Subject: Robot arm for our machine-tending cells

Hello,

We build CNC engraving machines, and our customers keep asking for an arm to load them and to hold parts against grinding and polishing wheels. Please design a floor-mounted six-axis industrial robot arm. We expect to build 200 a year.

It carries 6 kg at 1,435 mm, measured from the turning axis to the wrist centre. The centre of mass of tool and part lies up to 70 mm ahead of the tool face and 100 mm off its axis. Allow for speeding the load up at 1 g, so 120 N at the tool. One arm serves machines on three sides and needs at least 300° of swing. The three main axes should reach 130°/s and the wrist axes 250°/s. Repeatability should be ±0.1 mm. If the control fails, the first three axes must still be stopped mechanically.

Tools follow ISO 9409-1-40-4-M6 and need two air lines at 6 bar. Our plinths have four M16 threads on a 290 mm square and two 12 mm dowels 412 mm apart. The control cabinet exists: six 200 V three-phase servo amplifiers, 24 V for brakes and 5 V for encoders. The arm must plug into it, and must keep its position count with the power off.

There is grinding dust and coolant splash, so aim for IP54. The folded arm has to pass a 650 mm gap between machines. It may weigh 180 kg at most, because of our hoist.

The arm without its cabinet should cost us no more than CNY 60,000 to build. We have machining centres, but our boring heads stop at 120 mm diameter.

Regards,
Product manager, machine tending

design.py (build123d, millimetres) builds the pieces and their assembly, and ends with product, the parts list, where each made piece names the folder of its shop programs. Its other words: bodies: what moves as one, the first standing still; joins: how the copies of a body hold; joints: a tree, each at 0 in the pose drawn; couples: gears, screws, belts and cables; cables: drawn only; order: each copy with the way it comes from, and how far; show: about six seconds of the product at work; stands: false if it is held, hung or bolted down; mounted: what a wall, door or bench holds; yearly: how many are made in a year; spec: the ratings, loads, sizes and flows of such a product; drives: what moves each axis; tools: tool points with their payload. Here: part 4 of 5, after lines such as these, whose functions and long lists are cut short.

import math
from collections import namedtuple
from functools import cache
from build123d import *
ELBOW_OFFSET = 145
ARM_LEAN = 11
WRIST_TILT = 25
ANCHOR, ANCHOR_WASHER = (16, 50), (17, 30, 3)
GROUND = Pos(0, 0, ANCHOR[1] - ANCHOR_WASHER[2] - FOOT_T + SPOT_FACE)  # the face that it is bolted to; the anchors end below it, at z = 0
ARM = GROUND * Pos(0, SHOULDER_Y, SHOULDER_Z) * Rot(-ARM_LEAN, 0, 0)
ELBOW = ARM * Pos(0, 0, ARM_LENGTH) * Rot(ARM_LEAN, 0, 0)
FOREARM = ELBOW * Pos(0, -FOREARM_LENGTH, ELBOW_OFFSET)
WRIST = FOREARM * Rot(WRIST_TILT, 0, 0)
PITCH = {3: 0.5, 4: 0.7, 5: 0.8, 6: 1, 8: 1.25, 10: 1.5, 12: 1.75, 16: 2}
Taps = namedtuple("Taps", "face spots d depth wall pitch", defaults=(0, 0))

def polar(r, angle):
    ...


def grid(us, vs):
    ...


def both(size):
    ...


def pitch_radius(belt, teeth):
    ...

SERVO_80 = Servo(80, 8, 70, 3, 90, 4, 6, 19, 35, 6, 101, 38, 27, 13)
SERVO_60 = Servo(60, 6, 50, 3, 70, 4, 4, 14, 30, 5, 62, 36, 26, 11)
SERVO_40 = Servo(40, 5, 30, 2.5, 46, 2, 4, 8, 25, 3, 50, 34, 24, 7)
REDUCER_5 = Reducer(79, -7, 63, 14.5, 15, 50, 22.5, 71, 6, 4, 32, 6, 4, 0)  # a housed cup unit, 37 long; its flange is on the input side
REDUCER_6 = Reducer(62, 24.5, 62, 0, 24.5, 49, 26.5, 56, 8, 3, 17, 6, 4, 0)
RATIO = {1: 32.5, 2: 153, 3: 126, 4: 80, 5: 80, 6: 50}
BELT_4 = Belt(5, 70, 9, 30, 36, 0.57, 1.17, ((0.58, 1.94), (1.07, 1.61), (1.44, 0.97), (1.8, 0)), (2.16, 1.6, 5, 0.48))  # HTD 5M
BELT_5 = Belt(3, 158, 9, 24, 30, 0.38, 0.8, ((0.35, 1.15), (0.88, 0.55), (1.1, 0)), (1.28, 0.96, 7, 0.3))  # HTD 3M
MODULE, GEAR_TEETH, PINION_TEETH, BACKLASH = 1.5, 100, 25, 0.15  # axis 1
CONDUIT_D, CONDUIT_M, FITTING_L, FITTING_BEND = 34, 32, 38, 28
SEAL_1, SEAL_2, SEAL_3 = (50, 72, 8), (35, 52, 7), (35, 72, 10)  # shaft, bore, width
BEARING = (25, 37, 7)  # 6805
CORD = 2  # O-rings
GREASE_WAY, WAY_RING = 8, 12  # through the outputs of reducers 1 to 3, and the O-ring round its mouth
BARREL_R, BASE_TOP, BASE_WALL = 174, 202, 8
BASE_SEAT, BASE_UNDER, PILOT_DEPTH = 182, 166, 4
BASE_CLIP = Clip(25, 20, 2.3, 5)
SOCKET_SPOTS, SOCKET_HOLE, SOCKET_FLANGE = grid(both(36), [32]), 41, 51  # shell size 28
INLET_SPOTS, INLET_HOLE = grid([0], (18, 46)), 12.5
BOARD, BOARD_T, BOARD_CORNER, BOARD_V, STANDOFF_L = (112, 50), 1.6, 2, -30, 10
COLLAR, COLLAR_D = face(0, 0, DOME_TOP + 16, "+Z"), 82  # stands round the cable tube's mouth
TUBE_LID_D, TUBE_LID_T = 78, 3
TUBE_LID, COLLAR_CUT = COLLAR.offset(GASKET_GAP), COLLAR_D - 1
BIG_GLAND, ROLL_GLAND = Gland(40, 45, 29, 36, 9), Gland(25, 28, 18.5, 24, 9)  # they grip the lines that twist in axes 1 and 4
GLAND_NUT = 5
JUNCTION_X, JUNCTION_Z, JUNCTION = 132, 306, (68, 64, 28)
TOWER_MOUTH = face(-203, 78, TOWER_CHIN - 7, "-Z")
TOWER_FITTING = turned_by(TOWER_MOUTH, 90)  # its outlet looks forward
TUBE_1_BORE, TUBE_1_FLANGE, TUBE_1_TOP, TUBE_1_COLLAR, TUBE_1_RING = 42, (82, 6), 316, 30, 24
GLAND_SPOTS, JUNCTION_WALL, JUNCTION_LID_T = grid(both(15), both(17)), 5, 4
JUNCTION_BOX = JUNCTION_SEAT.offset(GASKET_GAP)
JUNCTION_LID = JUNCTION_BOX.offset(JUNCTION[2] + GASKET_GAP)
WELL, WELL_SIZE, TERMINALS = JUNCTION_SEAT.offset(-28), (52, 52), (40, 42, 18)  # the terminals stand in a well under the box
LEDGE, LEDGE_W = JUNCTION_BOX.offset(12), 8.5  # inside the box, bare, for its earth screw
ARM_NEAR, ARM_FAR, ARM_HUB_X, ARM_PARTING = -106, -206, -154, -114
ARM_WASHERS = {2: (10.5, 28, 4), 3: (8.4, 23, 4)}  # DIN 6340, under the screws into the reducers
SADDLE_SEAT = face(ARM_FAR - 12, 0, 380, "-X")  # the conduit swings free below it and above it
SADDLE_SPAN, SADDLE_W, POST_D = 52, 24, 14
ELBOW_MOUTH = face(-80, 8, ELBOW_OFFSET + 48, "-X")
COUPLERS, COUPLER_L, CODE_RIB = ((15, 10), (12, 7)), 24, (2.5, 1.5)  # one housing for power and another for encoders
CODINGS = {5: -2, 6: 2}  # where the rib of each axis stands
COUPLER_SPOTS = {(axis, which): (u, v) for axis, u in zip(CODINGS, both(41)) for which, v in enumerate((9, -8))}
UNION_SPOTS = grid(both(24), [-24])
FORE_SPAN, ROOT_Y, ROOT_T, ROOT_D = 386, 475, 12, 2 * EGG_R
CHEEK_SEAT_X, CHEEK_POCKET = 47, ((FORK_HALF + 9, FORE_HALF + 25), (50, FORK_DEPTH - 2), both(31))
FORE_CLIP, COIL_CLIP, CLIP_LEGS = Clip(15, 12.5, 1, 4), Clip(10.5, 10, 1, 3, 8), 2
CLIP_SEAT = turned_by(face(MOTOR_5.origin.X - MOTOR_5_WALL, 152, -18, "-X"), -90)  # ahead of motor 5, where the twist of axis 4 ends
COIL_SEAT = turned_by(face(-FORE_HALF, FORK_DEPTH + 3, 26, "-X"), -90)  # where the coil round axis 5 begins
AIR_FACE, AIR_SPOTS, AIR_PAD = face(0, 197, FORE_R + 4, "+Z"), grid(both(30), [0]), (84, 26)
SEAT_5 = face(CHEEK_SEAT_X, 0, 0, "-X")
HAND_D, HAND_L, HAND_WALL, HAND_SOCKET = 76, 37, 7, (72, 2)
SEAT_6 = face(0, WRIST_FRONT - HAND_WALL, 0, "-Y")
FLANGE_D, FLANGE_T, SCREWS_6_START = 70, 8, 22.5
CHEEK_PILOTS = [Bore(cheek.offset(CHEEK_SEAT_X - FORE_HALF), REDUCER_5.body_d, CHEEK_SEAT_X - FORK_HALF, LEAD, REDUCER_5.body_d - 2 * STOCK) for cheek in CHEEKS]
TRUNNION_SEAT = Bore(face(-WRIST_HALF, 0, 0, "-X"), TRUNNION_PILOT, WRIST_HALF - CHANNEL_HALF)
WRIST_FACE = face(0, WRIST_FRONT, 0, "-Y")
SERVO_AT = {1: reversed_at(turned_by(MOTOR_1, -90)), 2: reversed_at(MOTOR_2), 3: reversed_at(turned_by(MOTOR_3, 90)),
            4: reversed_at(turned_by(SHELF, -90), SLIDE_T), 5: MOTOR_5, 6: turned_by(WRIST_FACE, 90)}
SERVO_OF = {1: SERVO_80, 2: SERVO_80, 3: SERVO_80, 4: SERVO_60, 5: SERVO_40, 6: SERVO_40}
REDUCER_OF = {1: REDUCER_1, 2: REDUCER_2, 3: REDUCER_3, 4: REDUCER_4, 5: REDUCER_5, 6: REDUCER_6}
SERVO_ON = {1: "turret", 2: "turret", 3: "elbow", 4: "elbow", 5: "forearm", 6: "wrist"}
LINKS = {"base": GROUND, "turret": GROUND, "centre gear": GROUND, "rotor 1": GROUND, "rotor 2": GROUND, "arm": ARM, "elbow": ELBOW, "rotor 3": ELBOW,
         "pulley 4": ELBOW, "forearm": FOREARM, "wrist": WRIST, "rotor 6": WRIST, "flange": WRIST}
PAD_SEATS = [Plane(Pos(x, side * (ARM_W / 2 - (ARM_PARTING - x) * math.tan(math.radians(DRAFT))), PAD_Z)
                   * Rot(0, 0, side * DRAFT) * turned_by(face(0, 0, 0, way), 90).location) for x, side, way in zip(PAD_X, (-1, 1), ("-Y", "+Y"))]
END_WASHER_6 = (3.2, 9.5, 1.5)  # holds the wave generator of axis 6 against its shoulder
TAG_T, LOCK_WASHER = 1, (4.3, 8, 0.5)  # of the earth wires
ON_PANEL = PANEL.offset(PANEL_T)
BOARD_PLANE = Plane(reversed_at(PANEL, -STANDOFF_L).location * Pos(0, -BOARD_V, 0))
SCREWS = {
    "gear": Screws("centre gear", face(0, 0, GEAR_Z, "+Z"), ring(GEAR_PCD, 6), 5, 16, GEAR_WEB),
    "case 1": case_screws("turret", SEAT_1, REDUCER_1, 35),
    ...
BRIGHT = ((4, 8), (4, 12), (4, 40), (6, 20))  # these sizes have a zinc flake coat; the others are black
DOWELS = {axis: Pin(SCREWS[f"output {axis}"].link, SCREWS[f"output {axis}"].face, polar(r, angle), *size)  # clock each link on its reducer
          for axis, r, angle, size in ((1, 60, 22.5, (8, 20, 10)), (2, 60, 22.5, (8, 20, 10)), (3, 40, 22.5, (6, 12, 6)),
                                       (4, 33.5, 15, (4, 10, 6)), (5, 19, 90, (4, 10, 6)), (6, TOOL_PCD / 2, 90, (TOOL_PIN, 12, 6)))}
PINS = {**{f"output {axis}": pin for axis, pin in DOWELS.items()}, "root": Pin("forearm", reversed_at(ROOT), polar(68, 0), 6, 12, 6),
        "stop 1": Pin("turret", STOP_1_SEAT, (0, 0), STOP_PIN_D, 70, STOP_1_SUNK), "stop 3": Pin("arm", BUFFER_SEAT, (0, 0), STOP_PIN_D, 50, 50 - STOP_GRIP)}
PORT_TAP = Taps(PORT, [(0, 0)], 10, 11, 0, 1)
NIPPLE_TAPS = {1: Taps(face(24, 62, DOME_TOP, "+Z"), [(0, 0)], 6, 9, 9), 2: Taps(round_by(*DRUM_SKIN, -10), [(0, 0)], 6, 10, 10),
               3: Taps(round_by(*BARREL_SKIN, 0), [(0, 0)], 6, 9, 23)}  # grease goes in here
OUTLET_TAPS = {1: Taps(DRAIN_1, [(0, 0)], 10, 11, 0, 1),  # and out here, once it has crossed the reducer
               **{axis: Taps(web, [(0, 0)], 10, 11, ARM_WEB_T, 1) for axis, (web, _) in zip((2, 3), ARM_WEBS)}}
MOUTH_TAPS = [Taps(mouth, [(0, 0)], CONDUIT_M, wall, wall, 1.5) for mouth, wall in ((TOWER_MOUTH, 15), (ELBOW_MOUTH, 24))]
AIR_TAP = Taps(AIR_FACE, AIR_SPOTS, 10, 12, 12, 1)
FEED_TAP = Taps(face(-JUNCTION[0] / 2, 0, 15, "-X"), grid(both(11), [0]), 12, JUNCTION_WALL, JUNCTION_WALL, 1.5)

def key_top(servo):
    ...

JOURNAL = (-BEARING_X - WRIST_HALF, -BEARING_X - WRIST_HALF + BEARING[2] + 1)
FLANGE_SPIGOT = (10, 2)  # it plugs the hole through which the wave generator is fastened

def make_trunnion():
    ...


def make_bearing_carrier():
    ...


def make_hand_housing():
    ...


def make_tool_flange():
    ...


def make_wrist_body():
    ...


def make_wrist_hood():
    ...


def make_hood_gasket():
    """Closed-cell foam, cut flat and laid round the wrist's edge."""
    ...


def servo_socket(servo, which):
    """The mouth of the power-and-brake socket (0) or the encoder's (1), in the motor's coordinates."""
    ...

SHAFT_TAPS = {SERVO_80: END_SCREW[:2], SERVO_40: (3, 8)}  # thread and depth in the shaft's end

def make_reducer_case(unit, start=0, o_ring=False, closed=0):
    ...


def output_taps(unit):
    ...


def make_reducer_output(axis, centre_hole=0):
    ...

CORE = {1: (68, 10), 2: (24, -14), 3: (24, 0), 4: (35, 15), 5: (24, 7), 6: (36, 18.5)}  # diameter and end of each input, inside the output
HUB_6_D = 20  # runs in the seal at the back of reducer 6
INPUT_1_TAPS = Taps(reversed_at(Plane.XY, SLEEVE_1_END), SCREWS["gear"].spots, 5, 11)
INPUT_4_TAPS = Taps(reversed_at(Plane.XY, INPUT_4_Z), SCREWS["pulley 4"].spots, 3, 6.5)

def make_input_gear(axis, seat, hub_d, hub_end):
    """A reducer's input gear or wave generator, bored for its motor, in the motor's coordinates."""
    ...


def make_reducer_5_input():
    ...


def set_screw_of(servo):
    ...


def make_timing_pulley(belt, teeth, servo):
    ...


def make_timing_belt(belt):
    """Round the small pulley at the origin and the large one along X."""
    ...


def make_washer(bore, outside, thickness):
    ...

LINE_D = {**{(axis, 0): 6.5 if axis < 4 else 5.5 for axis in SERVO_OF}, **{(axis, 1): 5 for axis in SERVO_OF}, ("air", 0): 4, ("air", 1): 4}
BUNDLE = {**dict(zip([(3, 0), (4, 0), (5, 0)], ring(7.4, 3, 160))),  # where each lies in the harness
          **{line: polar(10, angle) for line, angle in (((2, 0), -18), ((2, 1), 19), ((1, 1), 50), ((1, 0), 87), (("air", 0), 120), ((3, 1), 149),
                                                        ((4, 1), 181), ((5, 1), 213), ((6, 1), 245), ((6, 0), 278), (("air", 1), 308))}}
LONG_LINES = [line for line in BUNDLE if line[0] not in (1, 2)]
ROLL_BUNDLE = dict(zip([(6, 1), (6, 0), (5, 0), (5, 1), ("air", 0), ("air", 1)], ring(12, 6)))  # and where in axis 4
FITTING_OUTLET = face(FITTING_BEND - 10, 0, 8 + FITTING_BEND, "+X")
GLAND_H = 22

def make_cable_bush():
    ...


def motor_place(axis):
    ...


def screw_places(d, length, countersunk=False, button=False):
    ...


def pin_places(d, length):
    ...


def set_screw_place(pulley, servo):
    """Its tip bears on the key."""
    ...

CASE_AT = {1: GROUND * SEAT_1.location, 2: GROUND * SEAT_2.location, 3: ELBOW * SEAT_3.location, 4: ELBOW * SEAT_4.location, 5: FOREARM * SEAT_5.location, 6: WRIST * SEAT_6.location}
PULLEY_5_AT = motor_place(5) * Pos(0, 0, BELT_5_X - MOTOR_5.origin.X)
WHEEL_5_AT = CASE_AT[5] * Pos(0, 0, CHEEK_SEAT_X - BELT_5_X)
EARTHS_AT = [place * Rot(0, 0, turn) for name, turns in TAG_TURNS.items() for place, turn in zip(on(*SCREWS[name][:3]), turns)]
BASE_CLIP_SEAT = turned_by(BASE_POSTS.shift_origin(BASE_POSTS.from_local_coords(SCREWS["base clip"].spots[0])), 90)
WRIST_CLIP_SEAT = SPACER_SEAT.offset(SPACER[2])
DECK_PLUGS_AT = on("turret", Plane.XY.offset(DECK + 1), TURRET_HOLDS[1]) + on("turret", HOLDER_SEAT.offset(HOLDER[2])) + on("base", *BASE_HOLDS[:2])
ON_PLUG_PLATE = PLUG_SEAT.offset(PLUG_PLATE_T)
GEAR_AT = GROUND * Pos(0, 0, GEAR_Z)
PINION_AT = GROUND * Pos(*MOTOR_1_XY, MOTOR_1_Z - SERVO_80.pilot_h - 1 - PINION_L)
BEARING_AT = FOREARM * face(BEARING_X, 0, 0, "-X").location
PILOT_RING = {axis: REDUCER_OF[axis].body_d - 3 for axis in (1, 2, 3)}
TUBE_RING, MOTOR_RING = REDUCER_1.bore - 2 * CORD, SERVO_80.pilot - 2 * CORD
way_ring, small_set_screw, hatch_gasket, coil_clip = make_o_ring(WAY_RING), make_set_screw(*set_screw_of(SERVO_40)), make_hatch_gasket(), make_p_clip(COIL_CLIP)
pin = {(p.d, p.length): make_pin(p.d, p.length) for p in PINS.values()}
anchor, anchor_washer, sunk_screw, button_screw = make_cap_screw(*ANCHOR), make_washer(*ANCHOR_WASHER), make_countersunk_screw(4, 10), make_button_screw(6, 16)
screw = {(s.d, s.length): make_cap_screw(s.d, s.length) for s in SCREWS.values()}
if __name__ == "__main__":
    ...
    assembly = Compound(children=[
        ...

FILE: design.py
        PULLEY_5_AT * make_timing_pulley(BELT_5, BELT_5.small, SERVO_40),  # Motor pulley 5-1
        WHEEL_5_AT * make_timing_pulley(BELT_5, BELT_5.large, SERVO_40),  # Wrist pulley-1
        *[set_screw_place(place, SERVO_40) * small_set_screw for place in (PULLEY_5_AT, WHEEL_5_AT)],  # Set screw M3
        PULLEY_5_AT * Rot(0, 0, 180) * make_timing_belt(BELT_5),  # Belt 5-1
        CASE_AT[5] * make_reducer_case(REDUCER_5, closed=SERVO_40.shaft + 4),  # Reducer 5 case-1
        WRIST * SEAT_5.location * make_reducer_output(5),  # Reducer 5 output-1
        CASE_AT[5] * make_reducer_5_input(),  # Reducer 5 input-1
        FOREARM * CHEEK_PILOTS[1].face.location * make_bearing_carrier(),  # Bearing carrier-1
        BEARING_AT * make_washer(BEARING[0] + 4.2, *BEARING[1:]),  # Bearing outer ring-1
        BEARING_AT * make_washer(BEARING[0], BEARING[0] + 3.8, BEARING[2]),  # Bearing inner ring-1
        WRIST * TRUNNION_SEAT.face.location * make_trunnion(),  # Trunnion-1
        WRIST * TRUNNION_SEAT.face.offset(JOURNAL[1]).location * make_cable_bush(),  # Cable bush-1
        WRIST * make_wrist_body(),  # Wrist body-1
        WRIST * make_wrist_hood(),  # Wrist hood-1
        WRIST * make_hood_gasket(),  # Hood gasket-1
        WRIST * WRIST_FACE.location * make_hand_housing(),  # Hand housing-1
        CASE_AT[6] * make_reducer_case(REDUCER_6, SCREWS_6_START, closed=HUB_6_D),  # Reducer 6 case-1
        CASE_AT[6] * make_reducer_output(6, FLANGE_SPIGOT[0]),  # Reducer 6 output-1
        motor_place(6) * make_input_gear(6, SEAT_6, HUB_6_D, HAND_WALL + 3.5),  # Reducer 6 input-1
        motor_place(6) * Pos(0, 0, HAND_WALL + CORE[6][1]) * make_washer(*END_WASHER_6),  # Shaft washer-1
        CASE_AT[6] * Pos(0, 0, REDUCER_6.out_z) * make_tool_flange(),  # Tool flange-1
        *[place * screw[3, 6] for place in screw_places(3, 6)],  # Screw M3x6
        *[place * screw[3, 8] for place in screw_places(3, 8)],  # Screw M3x8
        *[place * screw[3, 10] for place in screw_places(3, 10)],  # Screw M3x10
        *[place * screw[3, 25] for place in screw_places(3, 25)],  # Screw M3x25
        *[place * screw[3, 40] for place in screw_places(3, 40)],  # Screw M3x40
        *[place * screw[4, 6] for place in screw_places(4, 6)],  # Screw M4x6
        *[place * screw[4, 8] for place in screw_places(4, 8)],  # Screw M4x8
        *[place * screw[4, 10] for place in screw_places(4, 10)],  # Screw M4x10
        *[place * screw[4, 12] for place in screw_places(4, 12)],  # Screw M4x12
        *[place * screw[4, 16] for place in screw_places(4, 16)],  # Screw M4x16
        *[place * screw[4, 20] for place in screw_places(4, 20)],  # Screw M4x20

        *[place * screw[4, 40] for place in screw_places(4, 40)],  # Screw M4x40
        *[place * screw[5, 12] for place in screw_places(5, 12)],  # Screw M5x12
        *[place * screw[5, 16] for place in screw_places(5, 16)],  # Screw M5x16
        *[place * screw[5, 30] for place in screw_places(5, 30)],  # Screw M5x30
        *[place * screw[6, 16] for place in screw_places(6, 16)],  # Screw M6x16
        *[place * screw[6, 20] for place in screw_places(6, 20)],  # Screw M6x20
        *[place * screw[6, 40] for place in screw_places(6, 40)],  # Screw M6x40
        *[place * screw[8, 20] for place in screw_places(8, 20)],  # Screw M8x20
        *[place * screw[8, 35] for place in screw_places(8, 35)],  # Screw M8x35
        *[place * screw[10, 25] for place in screw_places(10, 25)],  # Screw M10x25
        *[place * screw[10, 30] for place in screw_places(10, 30)],  # Screw M10x30
        *[place * screw[10, 35] for place in screw_places(10, 35)],  # Screw M10x35
        *[place * sunk_screw for place in screw_places(4, 10, True)],  # Countersunk screw M4x10
        *[place * button_screw for place in screw_places(6, 16, button=True)],  # Button screw M6x16
        *[place * pin[4, 10] for place in pin_places(4, 10)],  # Pin 4x10
        *[place * pin[6, 12] for place in pin_places(6, 12)],  # Pin 6x12
        *[place * pin[8, 20] for place in pin_places(8, 20)],  # Pin 8x20
        *[place * pin[16, 50] for place in pin_places(16, 50)],  # Pin 16x50
        *[place * pin[16, 70] for place in pin_places(16, 70)],  # Pin 16x70
    ])


# ---------------------------------------------------------------- harness
def world(link, point):
    return (LINKS[link] * Pos(point)).position


def way_of(link, way):
    return (world(link, way) - world(link, (0, 0, 0))).normalized()


def run(link, *stations):
    """Stations on a link, each a point and a direction."""
    return [(link, world(link, point), way_of(link, way)) for point, way in stations]


def beside(route, spot, side):
    """One line's own place in a bundle, carried along the route without twist; side: the bundle's X at the start."""
    before, side, own = route[0][2], Vector(side), []
    for link, point, way in route:
        if before.cross(way).length > 0.001:
            side = side.rotate(Axis((0, 0, 0), before.cross(way)), before.get_angle(way))
        own.append((link, point + side * spot[0] + way.cross(side) * spot[1], way))
        before = way
    return own


def plug(axis, which, way=(-1, 0, 0)):
    """A lead's end in a motor's plug; way: how it runs in, in the motor's coordinates."""
    servo, frame = SERVO_OF[axis], SERVO_AT[axis]
    wide = servo.plug * (1 - 0.2 * which)
    mouth = servo_socket(servo, which) - Vector(servo.plug / 2 * (not way[0]), wide * way[1], 0.8 * wide * way[2])
    return run(SERVO_ON[axis], (frame.from_local_coords(mouth), frame.from_local_coords(way) - frame.origin))


def cable(d, finish, route):
    return {"d": d, "finish": finish, "through": [[link, list(point), list(way)] for link, point, way in route]}


EAST, WEST, BACK, FORE, RISE, FALL = (1, 0, 0), (-1, 0, 0), (0, 1, 0), (0, -1, 0), (0, 0, 1), (0, 0, -1)
EARTH_D, BOND_D, TRUNK_D, CLIP_SQUEEZE, ROLL_SQUEEZE = 4, 2, 10, 0.92, 0.8
PLUG_SPOTS = grid((23, 44.4), (-11, 0, 11))  # of the encoder leads, on the battery board
TRUNK_SPOT = (-32, 19)


def through_clip(link, plane, size, way=FORE, straight=0):
    return run(link, *[(plane.from_local_coords((size.reach, 0, size.d / 2 + size.wall)) + Vector(way) * s, way) for s in both((straight or size.width) / 2)])


# Between the connector plate and the clip in the base, the lines lie in a service loop with 200 mm to spare.
SERVICE_ROUTE = run("base", ((0, 205, 92), (0, -1, -0.2)), ((22, 135, 58), (0.45, -1, -0.45)), ((48, 55, 40), FORE), ((88, 15, 48), (1, 0, 0.35)),
                    ((126, 54, 80), (0, 1, 0.6)), ((86, 97, 115), (-1, 0.2, 0.3)))
# Axis 1 twists them over 470 mm: from that clip, round a hanging loop and up the middle of the tube to the gland on the turret.
BASE_CLIP_ROUTE = through_clip("base", BASE_CLIP_SEAT, BASE_CLIP, WEST)
GLAND_TOP = TUBE_LID.origin.Z + TUBE_LID_T + BIG_GLAND.height
TUBE_ROUTE = (run("base", ((-14, 92, 80), (0, -0.2, -1)), ((-7, 42, 36), (0.2, -1, 0)), ((0, 0, 76), RISE), ((0, 0, BASE_UNDER - TUBE_1_FLANGE[1]), RISE))
              + run("turret", (COLLAR.origin, RISE), ((0, 0, GLAND_TOP), RISE)))
OUTLET = Plane(TOWER_FITTING.location * FITTING_OUTLET.location)
TOWER_ROUTE = run("turret", ((-30, 0, GLAND_TOP + 30), WEST), ((-60, 0, GLAND_TOP), FALL), ((-90, 0, GLAND_TOP - 30), WEST), ((-179, 57, 327), (-0.75, 0.66, 0)),
                  *[(TOWER_MOUTH.offset(out).origin, FALL) for out in (-15, 8)], (OUTLET.offset(10).origin, OUTLET.z_dir))
# The conduit is held only at its ends and in the saddle. 660 mm swing free at axis 2 and 500 mm at axis 3, so that no pose bends it under R 102.
CONDUIT_ROUTE = (run("turret", (OUTLET.offset(FITTING_L).origin, OUTLET.z_dir), ((-210, -108, 318), (-0.13, -0.42, 0.9)))
                 + run("arm", *[(SADDLE_SEAT.from_local_coords((0, v, CONDUIT_D / 2)), RISE) for v in both(SADDLE_W / 2)], ((-234, 24, 495), (-0.07, 0.25, 1)))
                 + run("elbow", ((-254, -2, 128), (0.5, -0.1, 0.85)), (ELBOW_MOUTH.offset(FITTING_L).origin, EAST)))
ELBOW_ROUTE = run("elbow", (ELBOW_MOUTH.offset(-MOUTH_TAPS[1].wall).origin, EAST))
FORE_LINES = {**COUPLER_SPOTS, **{("air", k): spot for k, spot in enumerate(UNION_SPOTS)}}
# Axis 4 twists its lines over 600 mm, from the gland at the back of the elbow to the clip ahead of motor 5: 350 degrees a metre, on torsion cable that bears 360.
ROLL_ROUTE = run("elbow", *[(ON_PLUG_PLATE.offset(out).origin, FORE) for out in (ROLL_GLAND.height, -ROLL_GLAND.stud)])
SLEEVE_ROUTE = (run("elbow", ((0, -66, ELBOW_OFFSET), FORE)) + run("forearm", ((0, ROOT_Y, 0), FORE), ((0, 430, 0), FORE), ((28, 230, -30.5), (0.06, -1, 0)))
                + through_clip("forearm", CLIP_SEAT, FORE_CLIP))
FLYING = [(6, 0, ((112, -58, 452), (-0.1, -0.6, 1)), ((140, -88, 486), (1, -0.3, 0))),  # diameter, plug and loop of motor 2's leads: power
          (4, 1, ((205, -66, 458), (1, -1, 0))),  # battery
          (4, 0, ((188, -20, 462), RISE), ((186, -54, 502), (-0.4, -1, 0)), ((186, -86, 482), (0.3, -0.4, -1))),  # brake
          (5, 1, ((186, -30, 440), (0.3, -0.3, 1)), ((208, -62, 478), (0.5, -1, 0)))]  # encoder


def from_panel(line):
    axis, which = line
    if axis == "air":
        return run("base", (ON_PANEL.from_local_coords((*INLET_SPOTS[which], -14)), FORE))
    if which:
        return run("base", (BOARD_PLANE.from_local_coords((*PLUG_SPOTS[axis - 1], BOARD_T)), FORE))
    return run("base", (ON_PANEL.from_local_coords(Vector(*SOCKET_SPOTS[1], -14) + Vector(polar(10, 60 * axis))), FORE))


def through_axis_1(line):
    spot, route, clip = Vector(BUNDLE[line]), SERVICE_ROUTE + BASE_CLIP_ROUTE + TUBE_ROUTE, len(SERVICE_ROUTE)
    loose, tight = (beside(route[::-1], tuple(spot * squeeze), EAST)[::-1] for squeeze in (1, CLIP_SQUEEZE))
    return from_panel(line) + loose[:clip] + tight[clip:clip + 2] + loose[clip + 2:]


def short_lead(line):
    """To motor 1, or through the near web and a gland to the terminals of motor 2."""
    axis, which = line
    if axis == 1:
        return through_axis_1(line) + (run("turret", ((-22, 24, 455), RISE)) + plug(1, 1, BACK) if which else plug(1, 0, FALL))
    x, y, z = JUNCTION_BOX.from_local_coords(FEED_TAP.face.from_local_coords(FEED_TAP.spots[1 - which]))
    return through_axis_1(line) + run("turret", ((30.5, 0.65 * y, GLAND_TOP + 21.5), (1, y / 50, 0)), ((52, y, GLAND_TOP), FALL), ((52, y, z + 22), FALL), ((x - GLAND_H, y, z), EAST),
                                      ((x + 5, y, z), EAST), ((x + 29, y, WELL.origin.Z + TERMINALS[2]), FALL))


def flying(spot, d, which, *loop):
    """From the terminals, through a gland and over motor 2."""
    ends = WELL.from_local_coords((*spot, TERMINALS[2])), JUNCTION_LID.from_local_coords((*spot, JUNCTION_LID_T + GLAND_H))
    return cable(d, "black rubber", run("turret", *[(end, RISE) for end in ends], *loop) + plug(2, which, BACK))


def long_line(line):
    """To motor 3 or 4, or into the front of a coupler or union on the plug plate."""
    axis, which = line
    route = through_axis_1(line) + beside(TUBE_ROUTE[-1:] + TOWER_ROUTE + CONDUIT_ROUTE + ELBOW_ROUTE, BUNDLE[line], EAST)[1:]
    if axis == 3:
        down = run("elbow", ((-32, 8 + 8 * which, 160), FALL), ((9, 12 * which, 80), (0.3, 0, -1)))
        return route + down + (run("elbow", ((50, 26, 48), EAST), ((119, 32, 46), EAST)) + plug(3, 1, FORE) if which else run("elbow", ((40, 0, 48), EAST)) + plug(3, 0, FALL))
    if axis == 4:
        return route + plug(4, which, BACK)
    start, end = route[-1][1] - ELBOW.position, ON_PLUG_PLATE.from_local_coords((*FORE_LINES[line], -COUPLER_L / 2))
    if end.X < 0:
        return route + run("elbow", ((-30, start.Y + 5, (start.Z + end.Z) / 2 - 1), (0, 0.5, -1)), (end, BACK))
    return route + run("elbow", ((0, start.Y + 2, (start.Z + end.Z) / 2 + 12), (1, 0.1, -0.6)), (end, BACK))


def fore_line(line):
    """From the back of its coupler or union, round into the gland and through axis 4. Motor 6's leads lie in a loose coil round axis 5, between two clips."""
    (axis, which), lay = line, Vector(ROLL_BUNDLE[line])
    start, out, into = (ON_PLUG_PLATE.from_local_coords(Vector(spot) + Vector(0, 0, z))
                        for spot, z in ((FORE_LINES[line], COUPLER_L / 2), (FORE_LINES[line], ROLL_GLAND.height), (lay, ROLL_GLAND.height)))
    route = run("elbow", (start, BACK), (out, BACK), ((out + into) / 2 + Vector(BACK) * (into - out).length / 2, into - out))
    route += beside(ROLL_ROUTE, (-lay.X, lay.Y), EAST) + beside(SLEEVE_ROUTE, (-lay.X * ROLL_SQUEEZE, lay.Y * ROLL_SQUEEZE), EAST)
    clip_x, clip_y, clip_z = route[-1][1] - FOREARM.position
    if axis == 5:  # back under the motor
        x, y, _ = SERVO_AT[5].from_local_coords(servo_socket(SERVO_40, which))
        back, z = (-8, -18)[which], -35
        return route + run("forearm", (((clip_x + back) / 2, clip_y - 20 - 5 * which, (clip_z + z) / 2), WEST), ((back, clip_y, z), BACK), ((back, y, z), BACK),
                           (((back + x) / 2, y + 19, z / 2), (x - back, 0, -z))) + plug(5, which)
    if axis == "air":  # back over the motor
        x, y, z = AIR_FACE.from_local_coords((*AIR_SPOTS[which], -8))
        return route + run("forearm", (((clip_x + x) / 2, clip_y - 24, 0), (x - clip_x, 0, 60)), ((x, clip_y + 4, z - 15), BACK), ((x, y - 16, z - 15), BACK), ((x, y, z), RISE))
    x, z = (-68.5, -62)[which], 2.6 * (2 * which - 1)
    across = run("forearm", ((10, clip_y - 20, clip_z + 10 - z / 2), (-1, 0, 0.55)), ((-42, clip_y - z, 14), (-1, 0, 0.2)))
    coil = run("forearm", ((x, 0, 30), FORE), ((x, -30, 0), FALL), ((x, 0, -30), BACK), ((x, 30, -30), BACK),
               ((x, 75, -36), BACK), ((x, 95, -16), RISE), ((x, 75, 4), FORE), ((x, 22, z), FORE))
    held = through_clip("forearm", COIL_SEAT, COIL_CLIP, straight=28)
    inside = run("wrist", ((-39, -4.5, z), EAST), ((-21, 13.5, z), BACK), ((-20.2, 24, z), (0.2, 1, 0))) + beside(through_clip("wrist", WRIST_CLIP_SEAT, COIL_CLIP, BACK, 2), (z, 0), RISE)[1:]
    hood = (((-19, 56, 19), RISE), ((-15, 31, 45), (0.5, -1, 0)), ((-1, 5, 45.5), (0.1, -1, 0))), (((-14, 55.5, 22), (0.3, 0, 1)), ((-2, 34, 42.5), (0.25, -1, 0)))
    return route + across + beside(held, (z, 0), EAST) + coil + inside + run("wrist", *hood[which]) + plug(6, which)


def harness():
    def tag(k, way, link="base"):
        return [(link, (EARTHS_AT[k] * Pos(16, 0, LOCK_WASHER[2] + 2.2)).position, Vector(way))]

    trunk = run("base", (ON_PANEL.from_local_coords((*SOCKET_SPOTS[0], -14)), FORE), ((34, 235, 92), FALL), (BOARD_PLANE.from_local_coords((*TRUNK_SPOT, BOARD_T)), BACK))
    earth = run("base", (ON_PANEL.from_local_coords(Vector(*SOCKET_SPOTS[1], -14)), FORE), ((-41, 254, 116), (-0.5, 0, -1)), ((-47, 268, 100), BACK)) + tag(1, EAST)
    strap = tag(0, EAST) + run("base", ((46, 266, 102), FORE), ((36, 205, 52), (-0.5, -1, -0.3)), ((-40, 140, 40), (-0.7, -1, -0.1)), ((-58, 70, 40), FORE),
                               ((-85, 42, 52), (-1, 0, 0.5)), ((-108, 72, 82), (0, 1, 0.6)), ((-37, 153, 130), (1, 0, 0.2))) + tag(2, FORE)
    x, z, poles = JUNCTION_X, LEDGE.origin.Z, WELL.origin.Z + TERMINALS[2]
    bonds = [tag(3, WEST, "turret") + run("turret", ((x - 4, -4, z - 9), FALL), ((x - 4, -4, poles), FALL)),
             tag(4, WEST, "turret") + run("turret", ((x - 25, 2, z + 4), FALL), ((x - 16, 4, z - 6), EAST), ((x + 2, 5, z - 6), EAST), ((x + 12, 5, poles), FALL))]
    conduit = run("turret", (OUTLET.offset(12).origin, OUTLET.z_dir)) + CONDUIT_ROUTE + run("elbow", (ELBOW_MOUTH.offset(12).origin, EAST))
    lines = [(line, (long_line if line in LONG_LINES else short_lead)(line)) for line in BUNDLE] + [(line, fore_line(line)) for line in FORE_LINES]
    return [cable(TRUNK_D, "grey plastic", trunk), cable(EARTH_D, "green plastic", earth), cable(EARTH_D, "green plastic", strap), cable(CONDUIT_D, "black plastic", conduit),
            *[cable(BOND_D, "green plastic", bond) for bond in bonds], *[flying(spot, *lead) for spot, lead in zip(GLAND_SPOTS, FLYING)],
            *[cable(LINE_D[line], "blue plastic" if line[0] == "air" else "black rubber", route) for line, route in lines]]


# ---------------------------------------------------------------- the list of pieces
WHITE, BLACK = "#ececf0 paint", "black paint"


def made(name, material, finish, **more):
    return {name: {"folder": name.lower().replace(" ", "_"), "material": material, "finish": finish, **more}}


def bought(what, material, finish, grams, *threads):
    return {"bought": what, "material": material, "finish": finish, "grams": grams, **({"threads": list(threads)} if threads else {})}


def thread(d, start, end, male=True, pitch=0):
    return {"male": male, "d": d, "pitch": pitch or PITCH[d], "from": list(start), "to": list(end)}


def stud(d, length, pitch=0):
    return thread(d, (0, 0, 0), (0, 0, -length), True, pitch)


def threads_of(*sets):
    return [thread(t.d, t.face.from_local_coords(spot), t.face.from_local_coords((*spot, -t.depth)), False, t.pitch) for t in sets for spot in t.spots]


def servo_pieces(servo, what, *grams):
    end = threads_of(Taps(Plane.XY.offset(servo.shaft_l), [(0, 0)], *SHAFT_TAPS[servo])) if servo in SHAFT_TAPS else []
    parts = {"stator": ("aluminium", BLACK, []), "brake": ("steel", BLACK, []), "encoder": ("PBT-GF30", "black plastic", []), "rotor": ("steel", "steel", end)}
    return {f"Servo {servo.side} {part}": bought(what, material, finish, g, *threads) for (part, (material, finish, threads)), g in zip(parts.items(), grams)}


def reducer_pieces(axis, what, *grams):
    taps = {"case": [], "output": [output_taps(REDUCER_OF[axis])], "input": {1: [INPUT_1_TAPS], 4: [INPUT_4_TAPS]}.get(axis, [])}
    return {f"Reducer {axis} {part}": bought(what, "steel", "steel", g, *threads_of(*sets)) for (part, sets), g in zip(taps.items(), grams)}


def pulley_piece(belt, teeth, servo, grams):
    hole = thread(set_screw_of(servo)[0], (pitch_radius(belt, teeth) - belt.land - belt.groove[0], 0, 0), (key_top(servo), 0, 0), False)
    return bought(f"timing pulley HTD {belt.pitch}M, {teeth} teeth, {belt.width} mm belt, bore {servo.shaft} with keyway", "aluminium", "aluminium", grams, hole)


def belt_piece(belt, grams):
    return {**bought(f"timing belt HTD {belt.pitch}M, {belt.width} wide, endless, {belt.pitch * belt.teeth} long", "rubber", "black rubber", grams), "flexible": True}


def seal_piece(sizes, grams):
    return bought("rotary shaft seal {} x {} x {}, type A, nbr".format(*sizes), "rubber NBR", "black rubber", grams)


def copies(name, count):
    return [f"{name}-{k + 1}" for k in range(count)]


def screw_name(s):
    return f"{'Countersunk screw' if s.countersunk else 'Button screw' if s.button else 'Screw'} M{s.d}x{s.length}"


def screws(*sets):
    """The copies in those sets, numbered through each size."""
    names, counted = {}, {}
    for name, s in SCREWS.items():
        size = screw_name(s)
        counted[size] = counted.get(size, 0) + len(s.spots)
        names[name] = copies(size, counted[size])[-len(s.spots):]
    return [copy for name in sets for copy in names[name]]


def pins(*names):
    """The copies of those pins, numbered through each size."""
    sizes = {name: f"Pin {pin.d}x{pin.length}" for name, pin in PINS.items()}
    return [f"{sizes[name]}-{[other for other in PINS if sizes[other] == sizes[name]].index(name) + 1}" for name in names]


def one(*names):
    return [name if name[-2] == "-" else f"{name}-1" for name in names]


def motor(axis, *parts):
    number = {1: 1, 2: 2, 3: 3, 4: 1, 5: 1, 6: 2}[axis]
    return [f"Servo {SERVO_OF[axis].side} {part}-{number}" for part in parts or ("stator", "brake", "encoder", "rotor")]


def reducer(axis, *parts):
    return [f"Reducer {axis} {part}-1" for part in parts or ("case", "output", "input")]


PIECES = {
    **made("Base", "cast iron", WHITE), **made("Turret", "ductile iron", WHITE),
    **made("Lower arm", "aluminium A356", WHITE), **made("Elbow housing", "aluminium A356", WHITE), **made("Forearm", "aluminium A356", WHITE),  # the links are T6
    **made("Elbow cover", "aluminium A356", WHITE), **made("Motor cover", "aluminium A356", WHITE), **made("Side cover", "aluminium A356", WHITE),
    **made("Cable tube", "steel C45", "steel"), **made("Centre gear", "case-hardening steel 16MnCr5", "steel"), **made("Pinion", "case-hardening steel 16MnCr5", "steel"),
    **made("Motor plate", "aluminium 7075-T6", "aluminium"), **made("Hollow pulley", "aluminium 6061-T6", "aluminium"), **made("Cable sleeve", "acetal (POM)", "white plastic"),
    **made("Output ring", "aluminium 7075-T6", WHITE), **made("Trunnion", "steel C45", "steel"), **made("Bearing carrier", "aluminium 6061-T6", "aluminium"),
    **made("Hand housing", "aluminium 7075-T6", "aluminium"), **made("Tool flange", "stainless steel 420", "stainless steel"),
    **made("Wrist body", "aluminium 6061-T6", WHITE), **made("Junction box", "aluminium 6061-T6", WHITE), **made("Wrist hood", "PA12", WHITE),
    **made("Stop pad", "rubber NBR", "black rubber"), **made("Stop cap", "rubber NBR", "black rubber"),
    **made("Connector plate", "mild steel S235", WHITE), **made("Arm lid", "aluminium 5052-H32", WHITE),
    **made("Hatch", "aluminium 5052-H32", WHITE), **made("Motor slide 4", "mild steel S235", "zinc steel"), **made("Motor slide 5", "mild steel S235", "zinc steel"),
    **made("Side gasket", "rubber NBR", "black rubber"), **made("Elbow gasket", "rubber NBR", "black rubber"), **made("Battery board", "FR4", "green plastic"),
    **made("Junction lid", "aluminium 5052-H32", WHITE), **made("Junction gasket", "rubber NBR", "black rubber"),
    **made("Tube lid", "aluminium 5052-H32", WHITE), **made("Plug plate", "aluminium 5052-H32", "aluminium"),
    **made("Hatch gasket", "rubber NBR", "black rubber"), **made("Panel gasket", "rubber NBR", "black rubber"), **made("Motor gasket", "rubber NBR", "light grey plastic"),
    **made("Tube gasket", "rubber NBR", "black rubber"), **made("Hood gasket", "foam", "light grey plastic"), **made("Stop holder", "steel C45", WHITE),
    **servo_pieces(SERVO_80, "AC servo motor 80 frame, 200 V 1 kW, 3.18 Nm, 24 V brake of 4 Nm, absolute encoder, thermal protector, shaft seal", 2000, 600, 200, 900),
    **servo_pieces(SERVO_60, "AC servo motor 60 frame, 200 V 200 W, 0.64 Nm, 24 V brake, absolute encoder, thermal protector", 620, 340, 110, 280),
    **servo_pieces(SERVO_40, "AC servo motor 40 frame, 200 V 100 W, 0.32 Nm, 24 V brake, absolute encoder, thermal protector, shaft seal", 300, 170, 60, 120),
    **reducer_pieces(1, "hollow cycloidal reducer 32.5:1, 490 Nm, with main bearings and seal", 5200, 8300, 1100),
    **reducer_pieces(2, "cycloidal reducer 153:1, 412 Nm, with main bearings, seal and input gear", 3300, 6000, 650),
    **reducer_pieces(3, "cycloidal reducer 126:1, 245 Nm, with main bearings, seal and input gear", 1400, 2400, 170),
    **reducer_pieces(4, "hollow strain wave reducer size 25, 80:1, 63 Nm, with crossed roller bearing", 800, 1060, 140),
    **reducer_pieces(5, "strain wave reducer size 17, 80:1, 22 Nm, housed, with input shaft and crossed roller bearing", 350, 380, 80),
    **reducer_pieces(6, "flat strain wave reducer size 17, 50:1, 11 Nm, with crossed roller bearing, sealed on both sides", 200, 220, 80),
    "Motor pulley 4": pulley_piece(BELT_4, BELT_4.small, SERVO_60, 48), "Motor pulley 5": pulley_piece(BELT_5, BELT_5.small, SERVO_40, 11),
    "Wrist pulley": pulley_piece(BELT_5, BELT_5.large, SERVO_40, 18), "Belt 4": belt_piece(BELT_4, 13), "Belt 5": belt_piece(BELT_5, 10),
    "Bearing inner ring": {"bought": "BEARING 6805"}, "Bearing outer ring": {"bought": "BEARING 6805"},
    "Tube seal": seal_piece(SEAL_1, 33), "Input seal": seal_piece(SEAL_2, 18), "Elbow seal": seal_piece(SEAL_3, 50),
    **{f"Reducer {axis} O-ring": {"bought": f"ORING {bore}x{CORD}"} for axis, bore in PILOT_RING.items()},
    **{f"{name} O-ring": {"bought": f"ORING {bore}x{CORD}"} for name, bore in (("Motor", MOTOR_RING), ("Tube", TUBE_RING), ("Outlet", WAY_RING))},
    "Seal washer": bought("bonded sealing washer M6, steel with a nitrile lip", "steel", "zinc steel", 0.5),
    "Outlet plug": bought("taper screw plug DIN906 M10x1, steel, hexagon socket 5", "steel", "zinc steel", 3.5, stud(OUTLET_TAPS[2].d, 8, OUTLET_TAPS[2].pitch)),
    "Deck plug": bought("tapered silicone blanking plug 6.4 to 7.2 x 8", "silicone", "white plastic", 0.3),
    "Pad bush": bought("flanged steel spacer 6.4 x 8 x 6", "steel", "zinc steel", 1.3),
    "Lead clip": bought("P-clip 15 mm for an M4 screw", "PA6", "black plastic", 1),
    "Coil clip": bought("P-clip 10 mm for an M3 screw", "PA6", "black plastic", 0.5),
    "Clip spacer": bought("aluminium round spacer M3 x 18, plain, outside 6", "aluminium", "aluminium", 1),
    "Zero plug": bought("tapered silicone blanking plug 3.8 to 5 x 12", "silicone", "white plastic", 0.2),
    "Harness clip": bought("rubber-lined steel P-clip 25 mm for an M5 screw", "steel", "zinc steel", 11.5),
    "Harness gland": bought("multiple cable gland M40x1.5, with a split rubber insert for 14 lines", "brass", "nickel", 150, stud(BIG_GLAND.m, BIG_GLAND.stud, 1.5)),
    "Gland nut": bought("gland lock nut M40x1.5", "brass", "nickel", 19, thread(BIG_GLAND.m, (0, 0, GLAND_NUT), (0, 0, 0), False, 1.5)),
    "Elbow gland": bought("multiple cable gland M25x1.5, with a split rubber insert for 6 lines", "brass", "nickel", 55, stud(ROLL_GLAND.m, ROLL_GLAND.stud, 1.5)),
    "Elbow gland nut": bought("gland lock nut M25x1.5", "brass", "nickel", 10, thread(ROLL_GLAND.m, (0, 0, GLAND_NUT), (0, 0, 0), False, 1.5)),
    **{f"Power coupler {axis}": bought(f"latched panel connector, plug and socket, coding {code}, 8 crimp terminals, 600 V 5 A", "PA6", "black plastic", 4) for axis, code in zip(CODINGS, "AB")},
    **{f"Signal coupler {axis}": bought(f"small latched panel connector, plug and socket, coding {code}, 10 crimp terminals, 50 V 2 A", "PA6", "white plastic", 2.3) for axis, code in zip(CODINGS, "AB")},
    "Grease plug": bought("screw plug DIN908 M10x1, steel, hexagon socket 5", "steel", "zinc steel", 7, stud(PORT_TAP.d, 8, PORT_TAP.pitch)),
    "Grease nipple": bought("cone-head lubricator M6", "steel", "blackened steel", 3, stud(6, 5.5)),
    "Conduit fitting": bought("straight conduit fitting M32x1.5 for 34 mm conduit, with a split strain relief for 10 lines", "PA6", "black plastic", 32, stud(CONDUIT_M, 10, 1.5)),
    "Conduit elbow": bought("swivelling, divisible 90 degree conduit fitting M32x1.5 for 34 mm conduit", "PA6", "black plastic", 48, stud(CONDUIT_M, 10, 1.5)),
    "Saddle": bought("conduit saddle clamp 34 mm, two holes", "steel", "zinc steel", 33),
    "Gland": {"bought": "GLAND M12", "finish": "nickel"},
    "Terminal block": bought("spring terminal block, 16 poles in two rows with a partition and an earth bridge, 400 V 17 A", "PA6", "grey plastic", 45),
    "Power socket": bought("keyed circular panel socket, shell 28, 37 contacts, 500 V 13 A", "aluminium", "aluminium", 85),
    "Signal socket": bought("keyed circular panel socket, shell 28, 26 contacts", "aluminium", "aluminium", 75),
    "Earth tag": bought("crimp earth tag for an M4 screw", "copper", "tin", 1.5), "Lock washer": bought("toothed lock washer DIN 6798 A, M4", "steel", "zinc steel", 0.15),
    "Standoff": bought("hexagon standoff M3 x 10, tapped through, brass", "brass", "brass", 1.6, thread(3, (0, 0, STANDOFF_L), (0, 0, 0), False)),
    "Air inlet": bought("push-in bulkhead union M12x1, 6 to 4 mm tube, 10 bar", "brass", "nickel", 18, stud(12, 14, 1)),
    "Hose union": bought("push-in bulkhead union M12x1, 4 mm tube, 10 bar", "brass", "nickel", 18, stud(12, 14, 1)),
    "Inlet nut": {"bought": "ISO4035 M12x1"},
    "Air elbow": bought("push-in bulkhead elbow M10x1, 4 to 6 mm tube, 10 bar", "PBT-GF30", "black plastic", 11, stud(AIR_TAP.d, 8, AIR_TAP.pitch)),
    "Air collar": bought("push-in bulkhead elbow M10x1, 4 to 6 mm tube, 10 bar", "acetal (POM)", "#1c5fc8 plastic", 0.3),
    "Pinion washer": bought("hardened shaft end washer 6.6 x 25 x 4", "steel", "blackened steel", 14),
    "Shaft washer": bought("hardened shaft end washer {} x {} x {}".format(*END_WASHER_6), "steel", "blackened steel", 0.7),
    "Washer M10": bought("hardened heavy washer DIN 6340, {} x {} x {}".format(*ARM_WASHERS[2]), "steel", "blackened steel", 16.5),
    "Washer M8": bought("hardened heavy washer DIN 6340, {} x {} x {}".format(*ARM_WASHERS[3]), "steel", "blackened steel", 11.3),
    **{f"Pin {pin.d}x{pin.length}": {"bought": f"ISO2338 {pin.d}x{pin.length}"} for pin in PINS.values()},
    "Cable bush": bought("nylon snap bush for a 19 mm hole, 23 long", "PA6", "white plastic", 2),
    "Set screw M4": {"bought": "ISO4026 M{}x{}".format(*set_screw_of(SERVO_60))}, "Set screw M3": {"bought": "ISO4026 M{}x{}".format(*set_screw_of(SERVO_40))},
    "Anchor screw": {"bought": "ISO4762 M{}x{}".format(*ANCHOR), "finish": "blackened steel"}, "Anchor washer": {"bought": f"ISO7089 M{ANCHOR[0]}"},
    **{screw_name(s): {"bought": f"ISO{10642 if s.countersunk else 7380 if s.button else 4762} M{s.d}x{s.length}", "finish": "zinc steel" if (s.d, s.length) in BRIGHT else "blackened steel"} for s in SCREWS.values()},
}
FIXED = ("stator", "brake", "encoder")
COUPLER_COPIES, DECK_PLUGS = [f"{kind} coupler {axis}-1" for kind in ("Power", "Signal") for axis in CODINGS], copies("Deck plug", len(DECK_PLUGS_AT))
BODIES = {
    "base": one("Base", "Cable tube", "Tube O-ring", "Harness clip", "Outlet plug", "Outlet O-ring") + reducer(1, "output"),
    "turret": one("Turret", "Reducer 1 O-ring", "Reducer 2 O-ring", "Tube seal", "Input seal", "Stop cap", "Grease plug", "Junction box", "Junction lid", "Terminal block",
                  "Motor O-ring", "Motor plate", "Conduit elbow", "Tube lid", "Harness gland", "Gland nut", "Hatch-2", "Hatch gasket-2", "Tube gasket", "Stop holder")
    + copies("Gland", 6) + copies("Junction gasket", 2) + copies("Grease nipple", 2) + DECK_PLUGS[:5] + copies("Earth tag", 5)[3:] + copies("Lock washer", 8)[3:]
    + reducer(1, "case") + reducer(2, "case") + motor(1, *FIXED) + motor(2, *FIXED),
    "centre gear": one("Centre gear") + reducer(1, "input"),
    "rotor 1": motor(1, "rotor") + one("Pinion", "Pinion washer"),
    "rotor 2": motor(2, "rotor") + reducer(2, "input") + one("Seal washer-1"),
    "arm": one("Lower arm", "Arm lid", "Stop cap-2", "Saddle") + copies("Stop pad", 2) + copies("Pad bush", 4) + copies("Washer M10", 8) + copies("Washer M8", 8)
    + copies("Outlet plug", 3)[1:] + copies("Outlet O-ring", 3)[1:] + reducer(2, "output") + reducer(3, "output"),
    "elbow": one("Elbow housing", "Reducer 3 O-ring", "Elbow seal", "Motor cover", "Grease nipple-3", "Conduit fitting", "Motor slide 4", "Belt 4", "Plug plate", "Elbow gasket", "Elbow cover")
    + one("Motor gasket", "Elbow gland", "Elbow gland nut") + COUPLER_COPIES + copies("Hose union", 2) + copies("Inlet nut", 4)[2:] + reducer(3, "case") + reducer(4, "case") + motor(3, *FIXED) + motor(4, *FIXED),
    "rotor 3": motor(3, "rotor") + reducer(3, "input") + one("Seal washer-2"),
    "pulley 4": one("Hollow pulley") + reducer(4, "input"),
    "rotor 4": motor(4, "rotor") + one("Motor pulley 4", "Set screw M4"),
    "forearm": one("Forearm", "Output ring", "Cable sleeve", "Hatch", "Lead clip", "Motor slide 5", "Belt 5", "Bearing carrier", "Bearing outer ring") + reducer(4, "output") + reducer(5, "case")
    + one("Hatch gasket", "Coil clip", "Zero plug") + motor(5, *FIXED) + [copy for name in ("Air elbow", "Air collar", "Side gasket", "Side cover") for copy in copies(name, 2)],
    "pulley 5": one("Wrist pulley", "Set screw M3-2") + reducer(5, "input"),
    "rotor 5": motor(5, "rotor") + one("Motor pulley 5", "Set screw M3-1"),
    "wrist": one("Wrist body", "Wrist hood", "Trunnion", "Cable bush", "Bearing inner ring", "Hand housing", "Hood gasket", "Coil clip-2", "Clip spacer")
    + reducer(5, "output") + reducer(6, "case") + motor(6, *FIXED),
    "rotor 6": motor(6, "rotor") + reducer(6, "input") + one("Shaft washer"),
    "flange": one("Tool flange") + reducer(6, "output"),
}
PIN_HOLDERS = {**{f"output {axis}": f"Reducer {axis} output" for axis in DOWELS}, "root": "Output ring", "stop 1": "Stop holder", "stop 3": "Lower arm",
               "output 5": "Wrist body", "output 6": "Tool flange"}  # reducers 5 and 6 are closed at the back, so no anvil could back their outputs


# ---------------------------------------------------------------- joints and drives
def hinge(name, link, moves, place, limits=None):
    """About the Z of a place."""
    plane = Plane(place)
    return {"name": name, "type": "hinge", "on": link, "moves": moves, "at": list(plane.origin), "axis": list(plane.z_dir), **({"range": list(limits)} if limits else {})}


def geared(axis, follower, ratio):
    return {"follows": follower, "drive": f"axis {axis}", "ratio": ratio, "between": reducer(axis, "input", "output"), "unit": True}


def drive(axis, rated, peak, speed):
    return {"joint": f"axis {axis}", "by": motor(axis, "stator", "rotor"), "rated": rated, "peak": peak, "speed": speed, "brake": True}


ABOUT_X = Plane.YZ.location
JOINTS = [
    hinge("axis 1", "base", "turret", GROUND * Pos(0, 0, BASE_TOP), both(170)),
    hinge("axis 2", "turret", "arm", ARM * Pos(ARM_NEAR, 0, 0) * ABOUT_X, (ARM_LEAN - 85, ARM_LEAN + 155)),
    hinge("axis 3", "arm", "elbow", ELBOW * Pos(ARM_NEAR, 0, 0) * ABOUT_X, (-120, 70)),
    hinge("axis 4", "elbow", "forearm", CASE_AT[4], both(210)),
    hinge("axis 5", "forearm", "wrist", FOREARM * ABOUT_X, (-130 - WRIST_TILT, 130 - WRIST_TILT)),
    hinge("axis 6", "wrist", "flange", CASE_AT[6], both(360)),
    hinge("centre gear", "turret", "centre gear", GEAR_AT),
    hinge("rotor 1", "turret", "rotor 1", PINION_AT),
    hinge("pulley 4", "elbow", "pulley 4", CASE_AT[4]),
    hinge("pulley 5", "forearm", "pulley 5", FOREARM * Pos(CHEEK_SEAT_X, 0, 0) * ABOUT_X),
    *[hinge(f"rotor {axis}", SERVO_ON[axis], f"rotor {axis}", motor_place(axis)) for axis in (2, 3, 4, 5, 6)],
]

COUPLES = [
    geared(1, "centre gear", RATIO[1]), geared(2, "rotor 2", -RATIO[2]), geared(3, "rotor 3", RATIO[3]),
    geared(4, "pulley 4", -RATIO[4]), geared(5, "pulley 5", -RATIO[5]), geared(6, "rotor 6", -RATIO[6]),
    {"follows": "rotor 1", "drive": "centre gear", "ratio": -GEAR_TEETH / PINION_TEETH, "between": one("Pinion", "Centre gear")},
    {"follows": "rotor 4", "drive": "pulley 4", "between": one("Motor pulley 4", "Hollow pulley"), "belt": "Belt 4-1"},
    {"follows": "rotor 5", "drive": "pulley 5", "between": one("Motor pulley 5", "Wrist pulley"), "belt": "Belt 5-1"},
]


# ---------------------------------------------------------------- order of assembly
def put(names, way=None, travel=0, link="base"):
    names = one(names) if isinstance(names, str) else names
    return {"put": names, **({"from": list(way_of(link, way)), "travel": travel} if way else {})}


def screwed(name, travel=0):
    s = SCREWS[name]
    return put(screws(name), s.face.z_dir, s.length + 10 + travel, s.link)


def pinned(name, travel=0):
    pin = PINS[name]
    return put(pins(name), pin.face.z_dir, pin.length + 10 + travel, pin.link)


def fitted(name, taps):
    return put(name, taps.face.z_dir, 20)


def group(name, steps, way, travel, link="base"):
    """Built on the bench, then fitted."""
    return [{"group": name, "steps": steps}, put([f"@{name}"], way, travel, link)]


def wound(name):
    return {"put": one(name), "in_place": "wound"}


def geared_motor(axis, way):
    return [put(motor(axis)), put(reducer(axis, "input"), way, 50), put(f"Seal washer-{axis - 1}", way, 120), screwed(f"input {axis}", 110)]


TURRET_STEPS = [
    put("Turret"), put("Tube seal", FALL, 120), put("Input seal", WEST, 110), put(DECK_PLUGS[:4], RISE, 15),
    fitted("Grease nipple-1", NIPPLE_TAPS[1]), fitted("Grease nipple-2", NIPPLE_TAPS[2]),
    *group("reducer 1", [put(reducer(1)), wound("Reducer 1 O-ring"), put("Centre gear", RISE, 20), screwed("gear")], FALL, 110), screwed("case 1"),
    pinned("output 1"), put("Outlet O-ring-1", FALL, 10),
]
ELBOW_STEPS = [
    put("Elbow housing"), put("Elbow seal", WEST, 90), *group("reducer 3", [put(reducer(3, "case", "output")), wound("Reducer 3 O-ring")], WEST, 70), screwed("case 3"),
    pinned("output 3"), put("Outlet O-ring-3", WEST, 10), *group("motor 3", geared_motor(3, WEST), EAST, 200), screwed("motor 3", 180),
    *group("reducer 4", [put(reducer(4)), put("Hollow pulley", BACK, 20), screwed("pulley 4", 50)], FORE, 100), screwed("case 4"), pinned("output 4"),
    *group("motor 4", [put(motor(4)), put("Motor slide 4", FORE, 40), screwed("motor 4", 120), put("Motor pulley 4", FORE, 30), put("Set screw M4", FALL, 25)], BACK, 200),
    wound("Belt 4"), screwed("slide 4", 160), fitted("Grease nipple-3", NIPPLE_TAPS[3]), fitted("Conduit fitting", MOUTH_TAPS[1]),
    *group("plugs", [put("Plug plate"), put("Elbow gland", BACK, 20), put("Elbow gland nut", FORE, 15), put(copies("Hose union", 2), BACK, 20),
                     put(copies("Inlet nut", 4)[2:], FORE, 20), put(COUPLER_COPIES, BACK, 20)], BACK, 80),
    screwed("plug plate", 50),
]
FOREARM_STEPS = [
    put("Forearm"), *group("wrist body", [put("Wrist body"), put(pins("output 5"), EAST, 20)], FORE, 110), put(reducer(5), EAST, 40), screwed("case 5"), screwed("output 5", 80),
    put("Trunnion", WEST, 40), screwed("trunnion", 30), put(one("Bearing inner ring", "Bearing outer ring"), WEST, 25), put("Bearing carrier", WEST, 30), screwed("carrier"), put("Cable bush", WEST, 30),
    put("Hand housing", FORE, 20, "wrist"), put(reducer(6), FORE, 50, "wrist"), screwed("case 6"),
    {"put": motor(6), "path": [list(way_of("wrist", BACK) * 82), list(way_of("wrist", RISE) * 90)]}, screwed("motor 6", 110),
    put("Shaft washer", FORE, 20, "wrist"), screwed("input 6"), *group("tool flange", [put("Tool flange"), put(pins("output 6"), BACK, 20, "wrist")], FORE, 20, "wrist"), screwed("output 6"),
    put("Wrist pulley", EAST, 20), put("Set screw M3-2", FORE, 15),
    *group("motor 5", [put(motor(5)), put("Motor slide 5", EAST, 35), screwed("motor 5", 100), put("Motor pulley 5", EAST, 25), put("Set screw M3-1", BACK, 15)], EAST, 130),
    wound("Belt 5"), screwed("slide 5"), put(copies("Air elbow", 2) + copies("Air collar", 2), RISE, 20),
    {"put": one("Lead clip"), "path": [[-20, 0, 0], [0, 0, 24], [-80, 0, 0]]}, screwed("clip", 90), put("Coil clip-1", WEST, 20), screwed("coil clip"),
    put("Clip spacer", RISE, 60, "wrist"), put("Coil clip-2", RISE, 50, "wrist"), screwed("wrist clip", 30),
]
PANEL_STEPS = [
    put("Connector plate"), put(one("Signal socket", "Power socket"), BACK, 30), screwed("sockets", 15), put(copies("Air inlet", 2), BACK, 30), put(copies("Inlet nut", 2), FORE, 20),
    put(copies("Lock washer", 2), FORE, 20), put(copies("Earth tag", 2), FORE, 20), screwed("earth"), put(copies("Standoff", 4), FORE, 20), screwed("standoffs"),
    put("Battery board", FORE, 20), screwed("board"),
]
ORDER = [  # the base is on an open stand; cap screws are class 12.9, and all go in with thread locker, which seals their holes
    put("Base"), fitted("Outlet plug-1", OUTLET_TAPS[1]), put(DECK_PLUGS[5:], RISE, 30), *group("turret", TURRET_STEPS, RISE, 60), screwed("output 1", 150),
    *group("tube", [put("Cable tube"), wound("Tube O-ring")], FALL, 330), screwed("tube", 150),
    put("Harness clip", FALL, 150), screwed("base clip", 130), put("Lock washer-3", FALL, 150), put("Earth tag-3", FALL, 150), screwed("base earth", 130),
    *group("stop", [put("Stop holder"), pinned("stop 1"), put("Stop cap-1", FALL, 30), put("Deck plug-5", RISE, 15)], RISE, 110), screwed("holder"),
    put("Tube gasket", RISE, 20), *group("tube lid", [put("Tube lid"), put("Harness gland", RISE, 20), put("Gland nut", FALL, 15)], RISE, 30),
    put(copies("Lock washer", 8)[5:], RISE, 15), screwed("tube lid"),
    put("Motor O-ring", RISE, 20), *group("motor 1", [put(motor(1)), put("Pinion", FALL, 40), put("Pinion washer", FALL, 12), screwed("input 1")], RISE, 280), screwed("motor 1", 190),
    put("Terminal block", RISE, 50), screwed("terminals", 40), put("Junction gasket-1", RISE, 20),
    *group("junction box", [put("Junction box"), put(copies("Gland", 6)[4:], WEST, 15), put("Lock washer-4", RISE, 25), put("Earth tag-4", RISE, 25), screwed("box earth", 10)], RISE, 40),
    put("Junction gasket-2", RISE, 20), *group("junction lid", [put("Junction lid"), put("Lock washer-5", FALL, 15), put("Earth tag-5", FALL, 15), screwed("lid earth")], RISE, 20),
    screwed("junction"), put(copies("Gland", 4), RISE, 20),
    *group("reducer 2", [put(reducer(2, "case", "output")), pinned("output 2"), wound("Reducer 2 O-ring")], WEST, 80), screwed("case 2"), put("Outlet O-ring-2", WEST, 10),
    put("Motor plate", EAST, 20), screwed("plate"), *group("motor 2", geared_motor(2, WEST), EAST, 160), screwed("motor 2", 180),
    fitted("Grease plug", PORT_TAP), fitted("Conduit elbow", MOUTH_TAPS[0]), put("Hatch gasket-2", WEST, 20), put("Hatch-2", WEST, 20), screwed("tower hatch"),
    put("Lower arm", WEST, 140), put(copies("Washer M10", 8), WEST, 40), screwed("output 2", 20), put("Outlet plug-2", WEST, 40), pinned("stop 3"), put("Stop cap-2", EAST, 30),
    put("Stop pad-1", FORE, 20, "arm"), put(copies("Pad bush", 2), PAD_SEATS[0].z_dir, 25, "arm"), screwed("front pad"),
    put("Stop pad-2", BACK, 20, "arm"), put(copies("Pad bush", 4)[2:], PAD_SEATS[1].z_dir, 25, "arm"), screwed("rear pad"),
    *group("elbow", ELBOW_STEPS, EAST, 60), put(copies("Washer M8", 8), WEST, 40), screwed("output 3", 20), put("Outlet plug-3", WEST, 40),
    put("Output ring", FORE, 40), screwed("output 4"), put("Cable sleeve", FORE, 140), screwed("sleeve"), pinned("root"),
